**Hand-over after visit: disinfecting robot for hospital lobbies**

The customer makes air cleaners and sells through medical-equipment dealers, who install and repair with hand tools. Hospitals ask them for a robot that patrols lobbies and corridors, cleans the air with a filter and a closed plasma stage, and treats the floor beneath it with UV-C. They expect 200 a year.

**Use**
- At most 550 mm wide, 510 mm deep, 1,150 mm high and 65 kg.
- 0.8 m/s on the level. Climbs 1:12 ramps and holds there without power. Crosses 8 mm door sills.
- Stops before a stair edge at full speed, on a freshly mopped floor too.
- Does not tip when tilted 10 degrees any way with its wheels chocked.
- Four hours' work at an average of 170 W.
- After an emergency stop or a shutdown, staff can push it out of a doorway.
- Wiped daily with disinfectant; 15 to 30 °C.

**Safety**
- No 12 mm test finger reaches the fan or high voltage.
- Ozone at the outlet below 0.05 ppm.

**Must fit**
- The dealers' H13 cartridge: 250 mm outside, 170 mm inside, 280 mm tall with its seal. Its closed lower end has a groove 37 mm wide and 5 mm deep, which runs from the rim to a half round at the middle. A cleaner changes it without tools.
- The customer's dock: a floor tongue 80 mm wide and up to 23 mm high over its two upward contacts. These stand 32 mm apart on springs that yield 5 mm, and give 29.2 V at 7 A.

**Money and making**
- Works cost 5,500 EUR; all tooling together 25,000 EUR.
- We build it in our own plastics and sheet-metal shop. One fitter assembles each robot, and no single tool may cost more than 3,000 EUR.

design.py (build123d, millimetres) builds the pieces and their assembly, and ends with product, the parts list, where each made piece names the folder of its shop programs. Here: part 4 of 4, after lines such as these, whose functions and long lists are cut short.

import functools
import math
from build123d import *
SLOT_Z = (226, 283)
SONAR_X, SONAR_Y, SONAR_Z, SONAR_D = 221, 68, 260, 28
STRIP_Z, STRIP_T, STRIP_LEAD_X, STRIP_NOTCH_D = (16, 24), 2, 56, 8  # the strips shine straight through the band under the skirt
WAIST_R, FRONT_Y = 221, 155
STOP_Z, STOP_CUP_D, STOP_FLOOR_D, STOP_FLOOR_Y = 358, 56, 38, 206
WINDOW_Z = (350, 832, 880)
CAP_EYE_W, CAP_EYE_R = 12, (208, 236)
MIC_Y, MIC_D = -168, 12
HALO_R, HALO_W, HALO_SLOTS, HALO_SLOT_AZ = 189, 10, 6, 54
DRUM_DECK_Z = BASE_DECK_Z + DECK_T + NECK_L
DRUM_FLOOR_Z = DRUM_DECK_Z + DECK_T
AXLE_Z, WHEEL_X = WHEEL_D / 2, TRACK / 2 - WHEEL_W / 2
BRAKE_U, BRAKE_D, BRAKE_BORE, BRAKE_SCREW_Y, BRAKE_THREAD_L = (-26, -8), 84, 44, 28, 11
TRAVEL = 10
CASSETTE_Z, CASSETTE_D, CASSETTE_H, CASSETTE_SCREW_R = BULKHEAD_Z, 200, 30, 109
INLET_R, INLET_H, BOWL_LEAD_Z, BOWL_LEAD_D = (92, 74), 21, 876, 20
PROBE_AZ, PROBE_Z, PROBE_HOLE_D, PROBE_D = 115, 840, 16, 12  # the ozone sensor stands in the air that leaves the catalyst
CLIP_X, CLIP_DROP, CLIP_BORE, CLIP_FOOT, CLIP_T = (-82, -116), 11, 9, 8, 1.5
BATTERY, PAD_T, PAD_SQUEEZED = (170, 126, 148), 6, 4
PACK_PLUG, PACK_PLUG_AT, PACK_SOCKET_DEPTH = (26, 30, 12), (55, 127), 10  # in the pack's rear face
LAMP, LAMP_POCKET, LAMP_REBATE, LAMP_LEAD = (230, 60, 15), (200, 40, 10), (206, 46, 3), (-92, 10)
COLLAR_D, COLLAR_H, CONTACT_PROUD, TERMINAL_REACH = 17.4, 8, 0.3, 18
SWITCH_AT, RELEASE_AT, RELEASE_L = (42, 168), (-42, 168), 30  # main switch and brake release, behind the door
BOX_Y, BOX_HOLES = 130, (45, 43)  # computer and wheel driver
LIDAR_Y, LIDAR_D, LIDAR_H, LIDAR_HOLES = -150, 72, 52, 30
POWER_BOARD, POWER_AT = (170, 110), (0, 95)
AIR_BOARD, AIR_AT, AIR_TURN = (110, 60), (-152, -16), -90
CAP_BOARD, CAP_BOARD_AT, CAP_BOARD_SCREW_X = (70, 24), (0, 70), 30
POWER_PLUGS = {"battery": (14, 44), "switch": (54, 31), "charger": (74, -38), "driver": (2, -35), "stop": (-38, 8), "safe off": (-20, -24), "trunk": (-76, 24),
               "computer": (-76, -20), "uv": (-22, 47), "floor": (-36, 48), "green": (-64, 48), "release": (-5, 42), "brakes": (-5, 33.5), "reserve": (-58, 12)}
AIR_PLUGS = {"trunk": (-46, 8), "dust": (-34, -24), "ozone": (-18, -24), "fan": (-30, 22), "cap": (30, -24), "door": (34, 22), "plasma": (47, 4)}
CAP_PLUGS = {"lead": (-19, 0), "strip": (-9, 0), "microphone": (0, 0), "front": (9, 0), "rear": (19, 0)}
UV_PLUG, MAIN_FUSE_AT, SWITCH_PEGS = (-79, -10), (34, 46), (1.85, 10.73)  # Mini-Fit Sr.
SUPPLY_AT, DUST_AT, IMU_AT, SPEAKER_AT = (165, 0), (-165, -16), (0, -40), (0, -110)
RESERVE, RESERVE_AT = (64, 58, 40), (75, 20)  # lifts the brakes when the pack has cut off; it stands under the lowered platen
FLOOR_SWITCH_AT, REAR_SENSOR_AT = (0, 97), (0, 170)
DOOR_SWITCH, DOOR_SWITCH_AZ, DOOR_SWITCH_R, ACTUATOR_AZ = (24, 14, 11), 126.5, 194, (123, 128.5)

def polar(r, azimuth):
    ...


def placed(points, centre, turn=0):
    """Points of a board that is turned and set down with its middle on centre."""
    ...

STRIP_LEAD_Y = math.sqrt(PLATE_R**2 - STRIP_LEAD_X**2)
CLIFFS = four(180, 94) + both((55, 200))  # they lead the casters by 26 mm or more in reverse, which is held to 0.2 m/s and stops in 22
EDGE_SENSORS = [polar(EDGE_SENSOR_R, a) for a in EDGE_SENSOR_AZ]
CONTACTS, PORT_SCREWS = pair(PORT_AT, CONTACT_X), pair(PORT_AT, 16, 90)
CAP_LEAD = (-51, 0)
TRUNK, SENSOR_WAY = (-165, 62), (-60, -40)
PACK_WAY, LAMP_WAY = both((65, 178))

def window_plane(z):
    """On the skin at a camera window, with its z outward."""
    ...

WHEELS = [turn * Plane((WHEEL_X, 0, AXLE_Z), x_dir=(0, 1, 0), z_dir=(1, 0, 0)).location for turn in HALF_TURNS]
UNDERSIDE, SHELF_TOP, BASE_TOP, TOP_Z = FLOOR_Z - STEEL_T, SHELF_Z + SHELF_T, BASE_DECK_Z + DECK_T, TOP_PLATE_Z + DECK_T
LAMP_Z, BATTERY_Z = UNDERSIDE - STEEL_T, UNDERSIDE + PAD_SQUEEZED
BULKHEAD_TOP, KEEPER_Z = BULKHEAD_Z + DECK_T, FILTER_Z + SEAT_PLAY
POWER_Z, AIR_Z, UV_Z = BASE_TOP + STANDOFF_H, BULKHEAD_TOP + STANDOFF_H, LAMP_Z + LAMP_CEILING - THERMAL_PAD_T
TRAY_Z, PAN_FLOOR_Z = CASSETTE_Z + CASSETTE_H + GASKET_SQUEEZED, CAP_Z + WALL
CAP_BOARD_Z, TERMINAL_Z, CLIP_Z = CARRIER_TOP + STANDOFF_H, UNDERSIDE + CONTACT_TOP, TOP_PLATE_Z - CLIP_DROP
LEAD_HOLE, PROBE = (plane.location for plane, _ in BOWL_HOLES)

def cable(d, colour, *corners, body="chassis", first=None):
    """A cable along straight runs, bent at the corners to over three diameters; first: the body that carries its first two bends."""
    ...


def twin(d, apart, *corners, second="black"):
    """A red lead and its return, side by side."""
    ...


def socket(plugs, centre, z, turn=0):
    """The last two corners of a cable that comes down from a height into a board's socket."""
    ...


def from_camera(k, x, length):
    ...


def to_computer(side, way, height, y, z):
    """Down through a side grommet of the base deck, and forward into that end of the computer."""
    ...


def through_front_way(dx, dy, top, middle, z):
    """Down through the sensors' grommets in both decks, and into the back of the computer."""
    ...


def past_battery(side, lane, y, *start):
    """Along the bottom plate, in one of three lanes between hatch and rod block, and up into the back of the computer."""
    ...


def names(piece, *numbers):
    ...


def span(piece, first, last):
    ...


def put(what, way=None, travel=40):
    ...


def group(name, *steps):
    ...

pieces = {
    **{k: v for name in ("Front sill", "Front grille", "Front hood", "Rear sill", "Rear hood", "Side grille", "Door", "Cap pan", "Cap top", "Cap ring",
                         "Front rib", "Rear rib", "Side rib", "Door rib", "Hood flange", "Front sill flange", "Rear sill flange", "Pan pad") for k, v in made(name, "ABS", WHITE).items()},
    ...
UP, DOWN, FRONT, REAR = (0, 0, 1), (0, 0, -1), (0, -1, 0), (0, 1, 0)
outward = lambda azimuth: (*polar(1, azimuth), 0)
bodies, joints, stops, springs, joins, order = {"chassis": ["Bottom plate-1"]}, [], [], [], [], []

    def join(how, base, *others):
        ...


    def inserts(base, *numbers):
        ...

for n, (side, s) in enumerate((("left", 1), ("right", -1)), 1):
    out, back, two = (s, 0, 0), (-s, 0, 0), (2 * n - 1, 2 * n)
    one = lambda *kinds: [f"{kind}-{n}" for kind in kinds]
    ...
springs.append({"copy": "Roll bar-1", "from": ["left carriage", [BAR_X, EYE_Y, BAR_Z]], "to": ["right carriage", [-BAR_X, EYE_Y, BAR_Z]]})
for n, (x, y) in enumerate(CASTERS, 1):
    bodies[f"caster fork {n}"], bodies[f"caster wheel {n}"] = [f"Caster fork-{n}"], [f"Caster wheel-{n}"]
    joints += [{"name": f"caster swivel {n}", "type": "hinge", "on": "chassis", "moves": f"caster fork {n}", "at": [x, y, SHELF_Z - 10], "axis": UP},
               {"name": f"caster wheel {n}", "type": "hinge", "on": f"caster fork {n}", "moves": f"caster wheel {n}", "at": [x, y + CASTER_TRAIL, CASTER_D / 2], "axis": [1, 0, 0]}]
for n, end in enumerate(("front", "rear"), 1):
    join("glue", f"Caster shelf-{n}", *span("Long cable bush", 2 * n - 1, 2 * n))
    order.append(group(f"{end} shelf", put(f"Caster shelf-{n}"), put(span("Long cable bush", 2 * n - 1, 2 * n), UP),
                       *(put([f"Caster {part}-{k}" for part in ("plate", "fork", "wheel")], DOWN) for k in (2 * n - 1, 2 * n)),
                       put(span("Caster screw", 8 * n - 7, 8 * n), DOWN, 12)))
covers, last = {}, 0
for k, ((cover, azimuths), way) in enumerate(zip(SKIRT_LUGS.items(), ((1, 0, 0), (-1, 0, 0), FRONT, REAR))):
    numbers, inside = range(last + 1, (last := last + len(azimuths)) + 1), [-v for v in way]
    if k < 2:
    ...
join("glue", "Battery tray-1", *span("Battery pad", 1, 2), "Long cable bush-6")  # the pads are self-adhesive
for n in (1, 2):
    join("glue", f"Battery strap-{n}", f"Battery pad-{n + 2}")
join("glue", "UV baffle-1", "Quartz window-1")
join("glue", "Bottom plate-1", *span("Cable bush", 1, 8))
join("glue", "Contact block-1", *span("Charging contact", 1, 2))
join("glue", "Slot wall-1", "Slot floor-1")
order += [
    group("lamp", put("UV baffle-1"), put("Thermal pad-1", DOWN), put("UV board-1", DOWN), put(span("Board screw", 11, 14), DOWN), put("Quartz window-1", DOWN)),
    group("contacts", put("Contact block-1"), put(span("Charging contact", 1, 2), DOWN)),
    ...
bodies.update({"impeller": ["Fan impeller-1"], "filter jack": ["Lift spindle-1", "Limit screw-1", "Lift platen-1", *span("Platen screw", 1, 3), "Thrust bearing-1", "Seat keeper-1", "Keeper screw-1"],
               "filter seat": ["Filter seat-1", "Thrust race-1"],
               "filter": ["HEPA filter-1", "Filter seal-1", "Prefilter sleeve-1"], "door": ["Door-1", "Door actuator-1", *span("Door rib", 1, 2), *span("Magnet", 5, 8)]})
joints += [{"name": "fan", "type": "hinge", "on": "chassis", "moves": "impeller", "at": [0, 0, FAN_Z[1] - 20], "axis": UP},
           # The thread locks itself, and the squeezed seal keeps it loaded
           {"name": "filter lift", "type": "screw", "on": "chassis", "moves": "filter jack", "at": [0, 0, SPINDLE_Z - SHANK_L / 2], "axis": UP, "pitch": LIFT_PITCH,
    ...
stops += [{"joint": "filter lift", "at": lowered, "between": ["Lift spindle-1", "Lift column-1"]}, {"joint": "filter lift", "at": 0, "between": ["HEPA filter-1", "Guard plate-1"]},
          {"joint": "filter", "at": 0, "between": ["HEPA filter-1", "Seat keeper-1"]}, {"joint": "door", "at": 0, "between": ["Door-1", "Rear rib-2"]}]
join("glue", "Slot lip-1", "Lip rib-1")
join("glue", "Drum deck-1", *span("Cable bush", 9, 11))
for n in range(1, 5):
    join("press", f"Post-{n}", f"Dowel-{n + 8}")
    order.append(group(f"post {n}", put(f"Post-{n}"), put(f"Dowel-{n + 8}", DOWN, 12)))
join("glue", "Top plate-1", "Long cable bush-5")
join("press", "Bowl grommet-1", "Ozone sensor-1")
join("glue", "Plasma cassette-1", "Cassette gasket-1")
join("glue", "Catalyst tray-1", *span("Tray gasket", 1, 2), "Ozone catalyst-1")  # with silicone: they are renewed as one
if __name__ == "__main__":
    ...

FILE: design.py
    order += [
        group("jack", put("Lift column-1"), put("Lift spindle-1", UP), put("Limit screw-1", DOWN, 70)),
        group("drum frame", put("Drum deck-1"), put(span("Edge sensor", 1, 3), DOWN), put(span("Unit screw", 21, 26), DOWN), put(span("Cable bush", 9, 11) + span("Grommet", 9, 11), UP),
              *(put(f"@post {n}", UP) for n in range(1, 5)), put("@jack", UP), put(span("Frame screw", 7, 12), DOWN),
              put(["Speaker-1", "Reserve battery-1"], UP), put(span("Unit screw", 19, 20) + span("Unit screw", 31, 32), UP), put(["Main switch-1", "Release switch-1"], UP, 50), put(names("Panel nut", 1, 3), DOWN, 50)),
        put("@drum frame", UP, 60), put(span("Neck washer", 1, 4), UP), put(span("Neck screw", 5, 8), UP),
        group("lip", put("Slot lip-1"), put("Lip rib-1", REAR), inserts("Lip rib-1", *range(19, 24))), put("@lip", FRONT, 200), put(span("Cover screw", 32, 34), UP),
        *covers["Rear skirt"],
        put("Lift platen-1", UP), put(span("Platen screw", 1, 3), UP), put(["Thrust bearing-1", "Thrust race-1"], UP),
        put("Filter seat-1", UP), put("Seat keeper-1", UP), put("Keeper screw-1", UP),
        put(span("Bulkhead angle", 1, 4), UP), put(span("Angle bolt", 1, 2), FRONT), put(span("Angle bolt", 3, 4), REAR),
        group("bulkhead", put("Bulkhead-1"), put("Air sensor-1", DOWN), put(span("Unit screw", 29, 30), DOWN), put(["Grommet-12", "Plasma supply-1", "Door switch-1"], UP),
              put(span("Unit screw", 27, 28) + span("Long unit screw", 1, 2), UP), put(span("Board standoff", 7, 10), UP)),
        put("@bulkhead", UP, 220), put(span("Bulkhead screw", 1, 4), UP), put("Air board-1", UP), put(span("Board screw", 7, 10), UP),
        # The fan's and the cap's leads are clipped to the top plate before the bowl goes on
        group("fan", put("Top plate-1"), put(span("Cap pillar", 1, 4), UP), put(["Long cable bush-5", *span("Frame screw", 17, 20), *span("Lead clip", 1, 2)], DOWN), put(span("Clip screw", 1, 2), DOWN),
              put(["Fan motor-1", "Fan impeller-1"], DOWN), put(span("Fan screw", 1, 4), UP), put("Fan bowl-1", DOWN, 130), put(span("Duct washer", 1, 6), DOWN, 10), put(span("Duct screw", 1, 6), DOWN, 10),
              put("Lead grommet-1", outward(180)), put("Bowl grommet-1", outward(PROBE_AZ)), put("Ozone sensor-1", outward(PROBE_AZ))),
        put("@fan", UP, 150), put(span("Frame screw", 13, 16), UP),
        group("catalyst", put("Catalyst tray-1"), put("Ozone catalyst-1", UP), put("Tray gasket-1", UP), put("Tray gasket-2", DOWN)),
        group("plasma stage", put("Plasma cassette-1"), put("Cassette gasket-1", DOWN), put("Guard plate-1", DOWN), put(span("Cassette screw", 1, 4), DOWN), put("@catalyst", UP)),
        # The stage goes into the empty filter bay, and rises from there: its gaskets are squeezed, and never dragged
        {"put": ["@plasma stage"], "path": [[0, 0, -85], [0, 350, 0]]}, put(span("Guard screw", 1, 4), DOWN),
    ]

    # Drum shells, cap, filter and door
    camera_steps = []
    for n, (holder, shell, z) in enumerate(zip(("Sill", "Brow", "Top"), ("Front sill-1", "Front hood-1", "Front hood-1"), WINDOW_Z), 1):
        out = window_plane(z).z_dir
        join("glue", shell, f"Camera window-{n}", f"{holder} camera holder-1")
        camera_steps += [put(f"Camera window-{n}", out, 10), put(f"{holder} camera holder-1", REAR), put(f"Depth camera-{n}", -out, 13), put(span("Camera screw", 2 * n - 1, 2 * n), -out, 11)]
    join("glue", "Front rib-1", "Front sill-1", "Front grille-1")
    join("glue", "Front rib-2", "Front hood-1", "Front grille-1")
    join("glue", "Rear rib-1", "Rear sill-1", *span("Side grille", 1, 2), *span("Magnet", 1, 2))
    join("glue", "Rear rib-2", *span("Magnet", 3, 4))
    join("glue", "Rear hood-1", "Rear rib-2", "Finger cup-1", *span("Side rib", 1, 2))
    join("glue", "Rear sill-1", "Stop cup-1")
    join("glue", "Front sill-1", "Front sill flange-1")
    join("glue", "Rear sill-1", "Rear sill flange-1")
    join("glue", "Front hood-1", *span("Hood flange", 1, 2))
    join("glue", "Rear hood-1", *span("Hood flange", 3, 4))
    join("glue", "Door-1", "Door actuator-1", *span("Door rib", 1, 2))
    join("glue", "Cap pan-1", "Blue light ring-1", "Microphone-1", *span("Pan pad", 1, 4))
    join("glue", "Blue light ring-1", "Blue light strip-1")
    join("glue", "Cap carrier-1", *span("Pan pad", 1, 4), *span("Magnet", 9, 12))
    join("press", "Cap carrier-1", *span("Dowel", 13, 16))
    join("glue", "Cap top-1", *span("Cap ring", 1, 2), *span("Cap sensor", 1, 2))
    join("glue", "Cap ring-1", *names("Magnet", 13, 16))
    join("glue", "Cap ring-2", *names("Magnet", 14, 15))
    for n in (1, 2):
        join("glue", f"Side rib-{n}", f"Side grille-{n}")
        join("glue", f"Door rib-{n}", *span("Magnet", 2 * n + 3, 2 * n + 4))
    joins += [[f"Magnet-{n + 4}", f"Magnet-{n}", "magnet"] for n in range(9, 13)]
    hood_flange = lambda n, way: [group(f"hood flange {n}", put(f"Hood flange-{n}"), inserts(f"Hood flange-{n}", 2 * n + 9, 2 * n + 10)), put(f"@hood flange {n}", way)]
    order += [
        group("front shell", put("Front grille-1"), put(span("Front rib", 1, 2), REAR), put(["Front sill-1", "Front hood-1"], FRONT), *camera_steps,
              put("Front sill flange-1", REAR), *hood_flange(1, REAR), *hood_flange(2, REAR)),
        group("rear shell", put("Rear sill-1"), put("Stop cup-1", FRONT), put("Stop button-1", REAR, 50), put("Panel nut-2", FRONT), put("Rear rib-1", FRONT), put(span("Side grille", 1, 2), REAR),
              put(span("Side rib", 1, 2), FRONT), put("Rear hood-1", REAR), put(["Rear rib-2", "Finger cup-1"], FRONT), put(span("Magnet", 1, 4), UP, 8),
              put("Rear sill flange-1", FRONT), *hood_flange(3, FRONT), *hood_flange(4, FRONT)),
        put("@front shell", FRONT, 250), {"put": names("Cover screw", 27, 28, 31, 35), "path": [[0, 0, 20], [0, 300, 0]]},
        put("@rear shell", REAR, 250), put(span("Cover screw", 19, 26), UP),
        {"put": span("Cover screw", 29, 30), "path": [[0, 0, 120], [0, 300, 0]]},  # the driver stands upright in the door's opening
        put("Outlet dish-1", UP, 90), put("Outlet neck-1", UP, 90), put(span("Duct washer", 7, 10), UP), put(span("Outlet screw", 1, 4), UP),
        group("carrier", put("Cap carrier-1"), put(span("Magnet", 9, 12) + span("Dowel", 13, 16) + span("Board standoff", 11, 12), UP), put("Cap board-1", UP), put(span("Board screw", 15, 16), UP)),
        group("cap pan", put("Cap pan-1"), put(["Blue light ring-1", "Microphone-1", *span("Pan pad", 1, 4)], UP), put("Blue light strip-1", UP), put("@carrier", UP)),
        put("@cap pan", UP), put(span("Frame screw", 21, 24), UP),
        group("cap top", put("Cap top-1"), put(span("Cap sensor", 1, 2), UP), put(span("Cap ring", 1, 2), DOWN), put(span("Magnet", 13, 16), DOWN)), put("@cap top", UP),
        group("filter", put(["HEPA filter-1", "Filter seal-1"]), {"put": ["Prefilter sleeve-1"], "in_place": "wound"}),
        put("@filter", REAR, 370),  # it goes in with the jack lowered
        group("door", put("Door-1"), put([*span("Door rib", 1, 2), "Door actuator-1"], FRONT), put(span("Magnet", 5, 8), UP)), put("@door", REAR, 90),
    ]

    # Rails, all from the 25.6 V 30 Ah pack (24 to 27 V in use, 29.2 V on the dock) through the 30 A fuse and the main switch:
    #   pack voltage, 7.5 A fuse, with a fuse for each branch: computer and speaker (1.1 A, 3 A fuse), air board (0.5 A, 2 A fuse),
    #     stop circuit (0.1 A, 0.5 A fuse; a resistor keeps the coils under 27 V) and the converters (0.9 A)
    #   pack voltage behind two stop relays in series, 21 A peak: wheel driver (8 A a motor at 8 N m, 0.3 A a brake), UV board (0.6 A on current sinks, 1 A fuse)
    #     and, by the trunk, fan and plasma supply (2.5 A and 1 A, 5 A fuse); all of them take 32 V
    #   12 V, regulated, twice 1 A, each behind a 1 A fuse: green strips (0.4 A) from the power board, blue strip (0.7 A) from the air board
    #   5 V, twice 2 A, through the computer's ports: the cameras (1.2 A); lidar, inertial unit, sonars, edge, cliff and rear sensors (1.1 A)
    # The dock charges at 7 A, with the main switch on or off, through a 10 A fuse and three diodes; the computer senses the dock, and asks the pack by CAN.
    # Each wheel lead takes three phases, Hall sensors and encoder to the driver, which the computer commands by CAN; its brake output goes through the release switch.
    # Turned to push, that switch opens the stop circuit and lifts both brakes straight from the pack (0.6 A, 1.5 A fuse), ahead of main fuse, main switch and relays.
    # It works after a stop and without the computer, which shuts down at a tenth of the charge: what is left lifts the brakes for five hours.
    # Only when the pack gives no voltage does a transistor join the reserve battery to that switch, through a 1.5 A fuse: it lifts the brakes for an hour.
    # A diode keeps the reserve from feeding anything else; pack and dock charge it through another diode and a resistor.
    # Either contact of the stop button drops the latch, the precharge, both relays and one safe-torque-off input: wheels, fan, plasma and lamp lose their supply, and the brakes close.
    # The relays stay open until the computer, having found none welded, gives a reset; a resistor behind the first then charges the driver before the second one closes.
    # The floor switch cuts the lamp, past the computer, when the floor is over 40 mm away.
    # The air board reads the door switch, the dust and ozone sensors, the cap's sensors and the fan's speed, and switches fan, plasma supply and blue strip.
    # One screw of the power board and one of the air board tie base deck and bulkhead to the pack's minus.
    # No two sockets of a board take the same plug, but for the cap's two sensors. Leads of many cores are drawn as one cable, without their plugs
    power, air, cap = socket(POWER_PLUGS, POWER_AT, POWER_Z), socket(AIR_PLUGS, AIR_AT, AIR_Z, AIR_TURN), socket(CAP_PLUGS, CAP_BOARD_AT, CAP_BOARD_Z)
    up_trunk = lambda dx, dy, z: [(TRUNK[0] + dx, -125, z), (TRUNK[0] + dx, TRUNK[1] + dy, z), (TRUNK[0] + dx, TRUNK[1] + dy, 250)]
    through_clips = lambda y, z: [(CLIP_X[1] - 6, y, CLIP_Z), (-134, y, BOWL_LEAD_Z + 2), (-156, y, BOWL_LEAD_Z + 2), (-156, y, z)]
    pack_x, pack_y, pack_z = PACK_PLUG_AT[0], BATTERY[1] / 2 - PACK_SOCKET_DEPTH + PACK_PLUG[1], BATTERY_Z + PACK_PLUG_AT[1]
    barrels, barrel_z = placed(CONTACTS, (0, TERMINAL_REACH)), TERMINAL_Z + 2.9
    strip_lead = lambda x, y: [(x, math.copysign(STRIP_LEAD_Y - 0.5, y), z) for z in (STRIP_Z[1] - 2, 51)]
    to_brake_socket = {1: [(90, 135, 144), (-50, 135, 144), (-60, 174, 144), (-60, 174, 240), (-52, 124, 240), *power("brakes", 240)],
                       -1: [(-104, 140, 144), (-70, 182, 144), (-70, 182, 236), (-56, 120, 236), *power("brakes", 236)]}
    cables = []
    for wheel, side, s in zip(WHEELS, ("left", "right"), (1, -1)):
        carriage, brake_x = f"{side} carriage", s * (WHEEL_X + BRAKE_U[0] + 6)
        core = lambda colour, *corners: cable(1.5, colour, *((wheel * Pos(c)).position for c in corners), body=carriage)
        cables += [
            cable(5.5, "black", (s * WHEEL_X, 0, AXLE_Z), (s * 100, 0, AXLE_Z), (s * 100, 0, 136), (s * 100, 90, 136), (s * 100, BOX_Y, 115), (s * 70, BOX_Y, 115), first=carriage),
            *(core(colour, (x, -0.5, 0), (x, -0.5, 13.5), (x, 14, 13.5), (*polar(29, az), 13.5)) for colour, x, az in (("yellow", 1.7, 60), ("green", 0, 80), ("blue", -1.7, 100))),
            *(core("grey", (x, 1.5, 0), (x, 1.5, 10.2), (x, 16, 10.2)) for x in (0.9, -0.9)),
            cable(3, "orange", (brake_x, 0, AXLE_Z + BRAKE_D / 2), (brake_x, 0, 160), (brake_x, 74, 160), (s * 112, 74, 146), *to_brake_socket[s], first=carriage),
            past_battery(s, 2, 70, (s * CLIFFS[2][0], CLIFFS[2][1]), (s * 160, 74)),
            past_battery(s, 1, 80, (s * CLIFFS[4][0], CLIFFS[4][1]), (s * 40, 180), (s * 40, 90)),
        ]
    cables += [
        *twin(4, (6, 4, 0), (pack_x + 4, pack_y - PACK_PLUG[1] + 2, pack_z), (pack_x + 4, 120, pack_z), (*PACK_WAY, pack_z), (*PACK_WAY, 256), (PACK_WAY[0], 139, 256), *power("battery", 256)),
        cable(2.5, "blue", (pack_x - 10, pack_y, pack_z), (pack_x - 10, 112, pack_z), (pack_x - 10, 112, SHELF_TOP + 30)),
        *twin(4, (4, 5, 0), (*SWITCH_AT, DRUM_FLOOR_Z - 40), (*SWITCH_AT, 246), *power("switch", 246), second="orange"),
        *twin(4, (6, 0, 0), (28, BOX_Y + 36, 114), (28, 186, 114), (28, 186, 272), *power("driver", 272)),
        cable(3, "yellow", *power("safe off", 252)[::-1], (-35, 185, 252), (-35, 185, 150), (-35, 150, 150), (-35, 150, SHELF_TOP + 30)),
        cable(3, "red", (*barrels[0], barrel_z), (barrels[0][0], 165, barrel_z), (barrels[0][0], 165, 76), (-28, 170, 76), (-28, 190, 76), (-28, 190, 262), (-24, 82, 262), *power("charger", 262)),
        cable(3, "black", (*barrels[1], barrel_z), (barrels[1][0], 165, barrel_z), (barrels[1][0], 165, 66), (-32, 190, 66), (-32, 190, 262), (-28, 78, 262), *((x - 5, y, z) for x, y, z in power("charger", 262))),
        cable(4, "orange", (*RELEASE_AT, DRUM_FLOOR_Z - RELEASE_L), (*RELEASE_AT, 240), (-10, 164, 240), *power("release", 240)),
        # The reserve battery's lead shares the stop lead's grommet
        cable(3, "orange", (RESERVE_AT[0] - RESERVE[1] / 2, 40, DRUM_FLOOR_Z + 28), (20, 40, DRUM_FLOOR_Z + 28), (-44, 99, DRUM_FLOOR_Z + 28), (-44, 99, 288), *power("reserve", 250)),
        *twin(1.5, (1.6, 0, 1.6), *strip_lead(STRIP_LEAD_X - 1.7, 1), (0, 219, 54), *strip_lead(-STRIP_LEAD_X, 1)[::-1]),
        *twin(1.5, (1.6, 0, 1.6), *strip_lead(STRIP_LEAD_X + 1.7, 1), (30, 192, 51), (30, 192, 150), (30, 195, 190), (30, 195, 238), *power("green", 238)),
        *twin(1.5, (1.6, 0, 1.6), *strip_lead(STRIP_LEAD_X, -1), (30, -190, 51), (30, -190, 165), (-102, -110, 176), (-102, 3, 176), (-102, 3, 238), (-92, 136, 238), *power("green", 238)),
        cable(3, "violet", (UV_PLUG[0], -UV_PLUG[1], UV_Z - 4), (*LAMP_LEAD, UV_Z - 4), (*LAMP_LEAD, 150), (LAMP_LEAD[0], 80, 150), (*LAMP_WAY, 150), (*LAMP_WAY, 246), *power("uv", 246)),
        cable(2.5, "grey", (*FLOOR_SWITCH_AT, UNDERSIDE), (*FLOOR_SWITCH_AT, 56), (-42, 140, 56), (-42, 180, 56), (-30, 193.5, 56), (-30, 193.5, 218), (-42, 176, 232), *power("floor", 232)),
        cable(5, "yellow", *power("computer", 256)[::-1], *to_computer(-1, (0, 0), 256, -108, 104)),
        cable(3.5, "blue", (-70, -100, 126), (-94, -100, 126), (-94, -100, 186), (-94, 110, 186), (-94, 110, 104), (-70, 110, 104)),
        cable(4, "black", (0, LIDAR_Y, SLOT_Z[0]), (0, LIDAR_Y, 175), (5, LIDAR_Y, 150), (5, LIDAR_Y, SHELF_TOP + 42)),
        *(cable(2.5, "grey", (x, y, UNDERSIDE), (x, y, 102), (x * 0.85, -160, 102), (math.copysign(70, x), -160, 102)) for x, y in CLIFFS[:2]),
        past_battery(1, 0, 76, REAR_SENSOR_AT, (0, 120), (30, 86)),
        *(cable(2.5, "grey", (*at, DRUM_DECK_Z), (*at, 312), *((x, y, 312) for x, y in by), *through_front_way(*way, 312, *levels))
          for at, by, way, levels in zip(EDGE_SENSORS, ([(-58, -146)], [(-66, -152)], []), ((2, -6), (-6, -3), (-6, 4)), ((240, 122), (250, 128), (232, 116)))),
        cable(3, "grey", (IMU_AT[0], IMU_AT[1] + 14, BASE_TOP + 7), (0, -8, BASE_TOP + 7), (60, -8, 236), *to_computer(1, (5, -3), 236, -110, 106)),
        *(cable(2.5, "grey", (s * (SONAR_X - 24), SONAR_Y, SONAR_Z), (s * 180, SONAR_Y, SONAR_Z), *to_computer(s, (s * 6, 3), SONAR_Z - 20, -120, 112)) for s in (1, -1)),
        *twin(1.5, (1.6, 1.6, 1.6), (-20, SPEAKER_AT[1] + 25, 314), (-20, -60, 314), (-56, -38, 322), (-56, -38, 272), *to_computer(1, (-5, 0), 272, -130, 118)),
        cable(3.5, "blue", *from_camera(0, -20, 20), (-62, -140, 322), *through_front_way(-2, -1, 322, 262, 109)),
        cable(3.5, "blue", *from_camera(1, -30, 22), (-70, -165, 868), *up_trunk(-3, -5, 860), *to_computer(-1, (-1, -6), 250, -140, 124)),
        cable(3.5, "blue", *from_camera(2, -30, 24), (-90, -172, 878), *up_trunk(3, -5, 878), *to_computer(-1, (2, 6), 250, -150, 130)),
        cable(4, "yellow", (0, STOP_FLOOR_Y - 36, STOP_Z), (0, 140, STOP_Z), *power("stop", STOP_Z)),
        cable(7, "black", *power("trunk", 266)[::-1], (TRUNK[0], TRUNK[1] + 3, 266), (TRUNK[0], TRUNK[1] + 3, 711), (TRUNK[0] + 10, TRUNK[1] + 16, 790), *air("trunk", 790)),
        cable(4, "black", (-42, 2.2, CLIP_Z), *through_clips(2.2, 750), *air("fan", 750)),
        cable(4, "red", (SUPPLY_AT[0] - 10, -50, 721), (SUPPLY_AT[0] - 10, -72, 721), (118, -80, 741), (70, -124, 741), (-70, -124, 741), (-118, -80, 741), *air("plasma", 741)),
        # The cassette's plug faces the door
        cable(5, "red", (SUPPLY_AT[0] - 10, 50, 712), (SUPPLY_AT[0] - 10, 74, 712), (118, 88, 712), *((*polar(r, 65), 712) for r in (140, CASSETTE_D / 2))),
        cable(2.5, "grey", (TRUNK[0] - 7, DUST_AT[1] + 26, 683), (TRUNK[0] - 7, TRUNK[1] + 1, 683), (TRUNK[0] - 7, TRUNK[1] + 1, 740), *air("dust", 740)),
        cable(2.5, "grey", *((PROBE * Pos(0, 0, out)).position for out in (26, 42)), (*polar(178, PROBE_AZ), 780), (-120, 90, 780), *air("ozone", 780)),
        cable(3, "grey", *((*polar(DOOR_SWITCH_R, DOOR_SWITCH_AZ), z) for z in (BULKHEAD_TOP + DOOR_SWITCH[2], 737)), (-122, 60, 737), *air("door", 737)),
        cable(3.5, "black", *cap("lead", 1022)[::-1], (-30, 10, 1022), (-30, 10, 965), (CAP_LEAD[0], -2, 925), (CAP_LEAD[0], -2, CLIP_Z), *through_clips(-2, 770), *air("cap", 770)),
        *twin(1.5, (0, -2.5, 0), (-HALO_R, 0, PAN_FLOOR_Z + 5), (-HALO_R, 0, 1010), (-60, 110, 1016), *cap("strip", 1016)),
        *(cable(1.5, colour, (0, MIC_Y - 2 * k, PAN_FLOOR_Z + 4), (0, MIC_Y - 2 * k, 1016 + 2 * k), *((x, y + 2 * k, z) for x, y, z in cap("microphone", 1016 + 2 * k)))
          for k, colour in ((-1, "red"), (0, "black"), (1, "grey"))),
        # The sensors' leads have slack enough to lift the top and pull their plugs
        cable(2.5, "grey", (0, -CAP_EYE_R[0], 1000), (0, -190, 1000), (130, -130, 1000), (130, 10, 1016), *cap("front", 1016)),
        cable(2.5, "grey", (0, CAP_EYE_R[0], 1000), (0, 190, 1000), (130, 130, 1000), (160, 70, 1012), *cap("rear", 1016)),
    ]

    product = {
        "name": "Air-disinfecting service robot",
        "yearly": 200,
        "pieces": pieces,
        "bodies": bodies,
        "joins": joins,
        "joints": joints,
        "stops": stops,
        "springs": springs,
        "drives": [
            *({"joint": f"{side} wheel", "by": [f"Motor stator-{n}", f"Magnet ring-{n}"], "rated": 3.5, "peak": 8, "speed": 612, "brake": True} for n, side in ((1, "left"), (2, "right"))),
            {"joint": "fan", "by": ["Fan motor-1", "Fan impeller-1"], "rated": 0.18, "peak": 0.3, "speed": 15000},
        ],
        "rolls": {"along": FRONT, "wheels": [["left wheel", "Tyre-1"], ["right wheel", "Tyre-2"], *([f"caster wheel {n}", f"Caster wheel-{n}"] for n in range(1, 5))]},
        "cables": cables,
        "order": order,
        "show": [
            {"light": True, "move": {"fan": 720}, "seconds": 1},
            {"move": {"roll": 800, "fan": 3600}, "seconds": 2.5, "steady": True},
            {"move": {"left suspension": TRAVEL, "right suspension": TRAVEL, "fan": 4320}, "seconds": 0.5},
            {"move": {"left suspension": 0, "right suspension": 0, "fan": 5040, **{f"caster swivel {n}": 180 for n in range(1, 5)}}, "seconds": 0.8},
            {"move": {"roll": 600, "fan": 7200}, "seconds": 2},
        ],
        "spec": {"size": [500, 460, 1040], "grams": 55000, "volts": 25.6, "watts": 170, "run_hours": 4,
                 "flows": [{"of": "air", "in": [WAIST_R - 12, 40, 480], "out": [150, 0, 945]}]},
    }
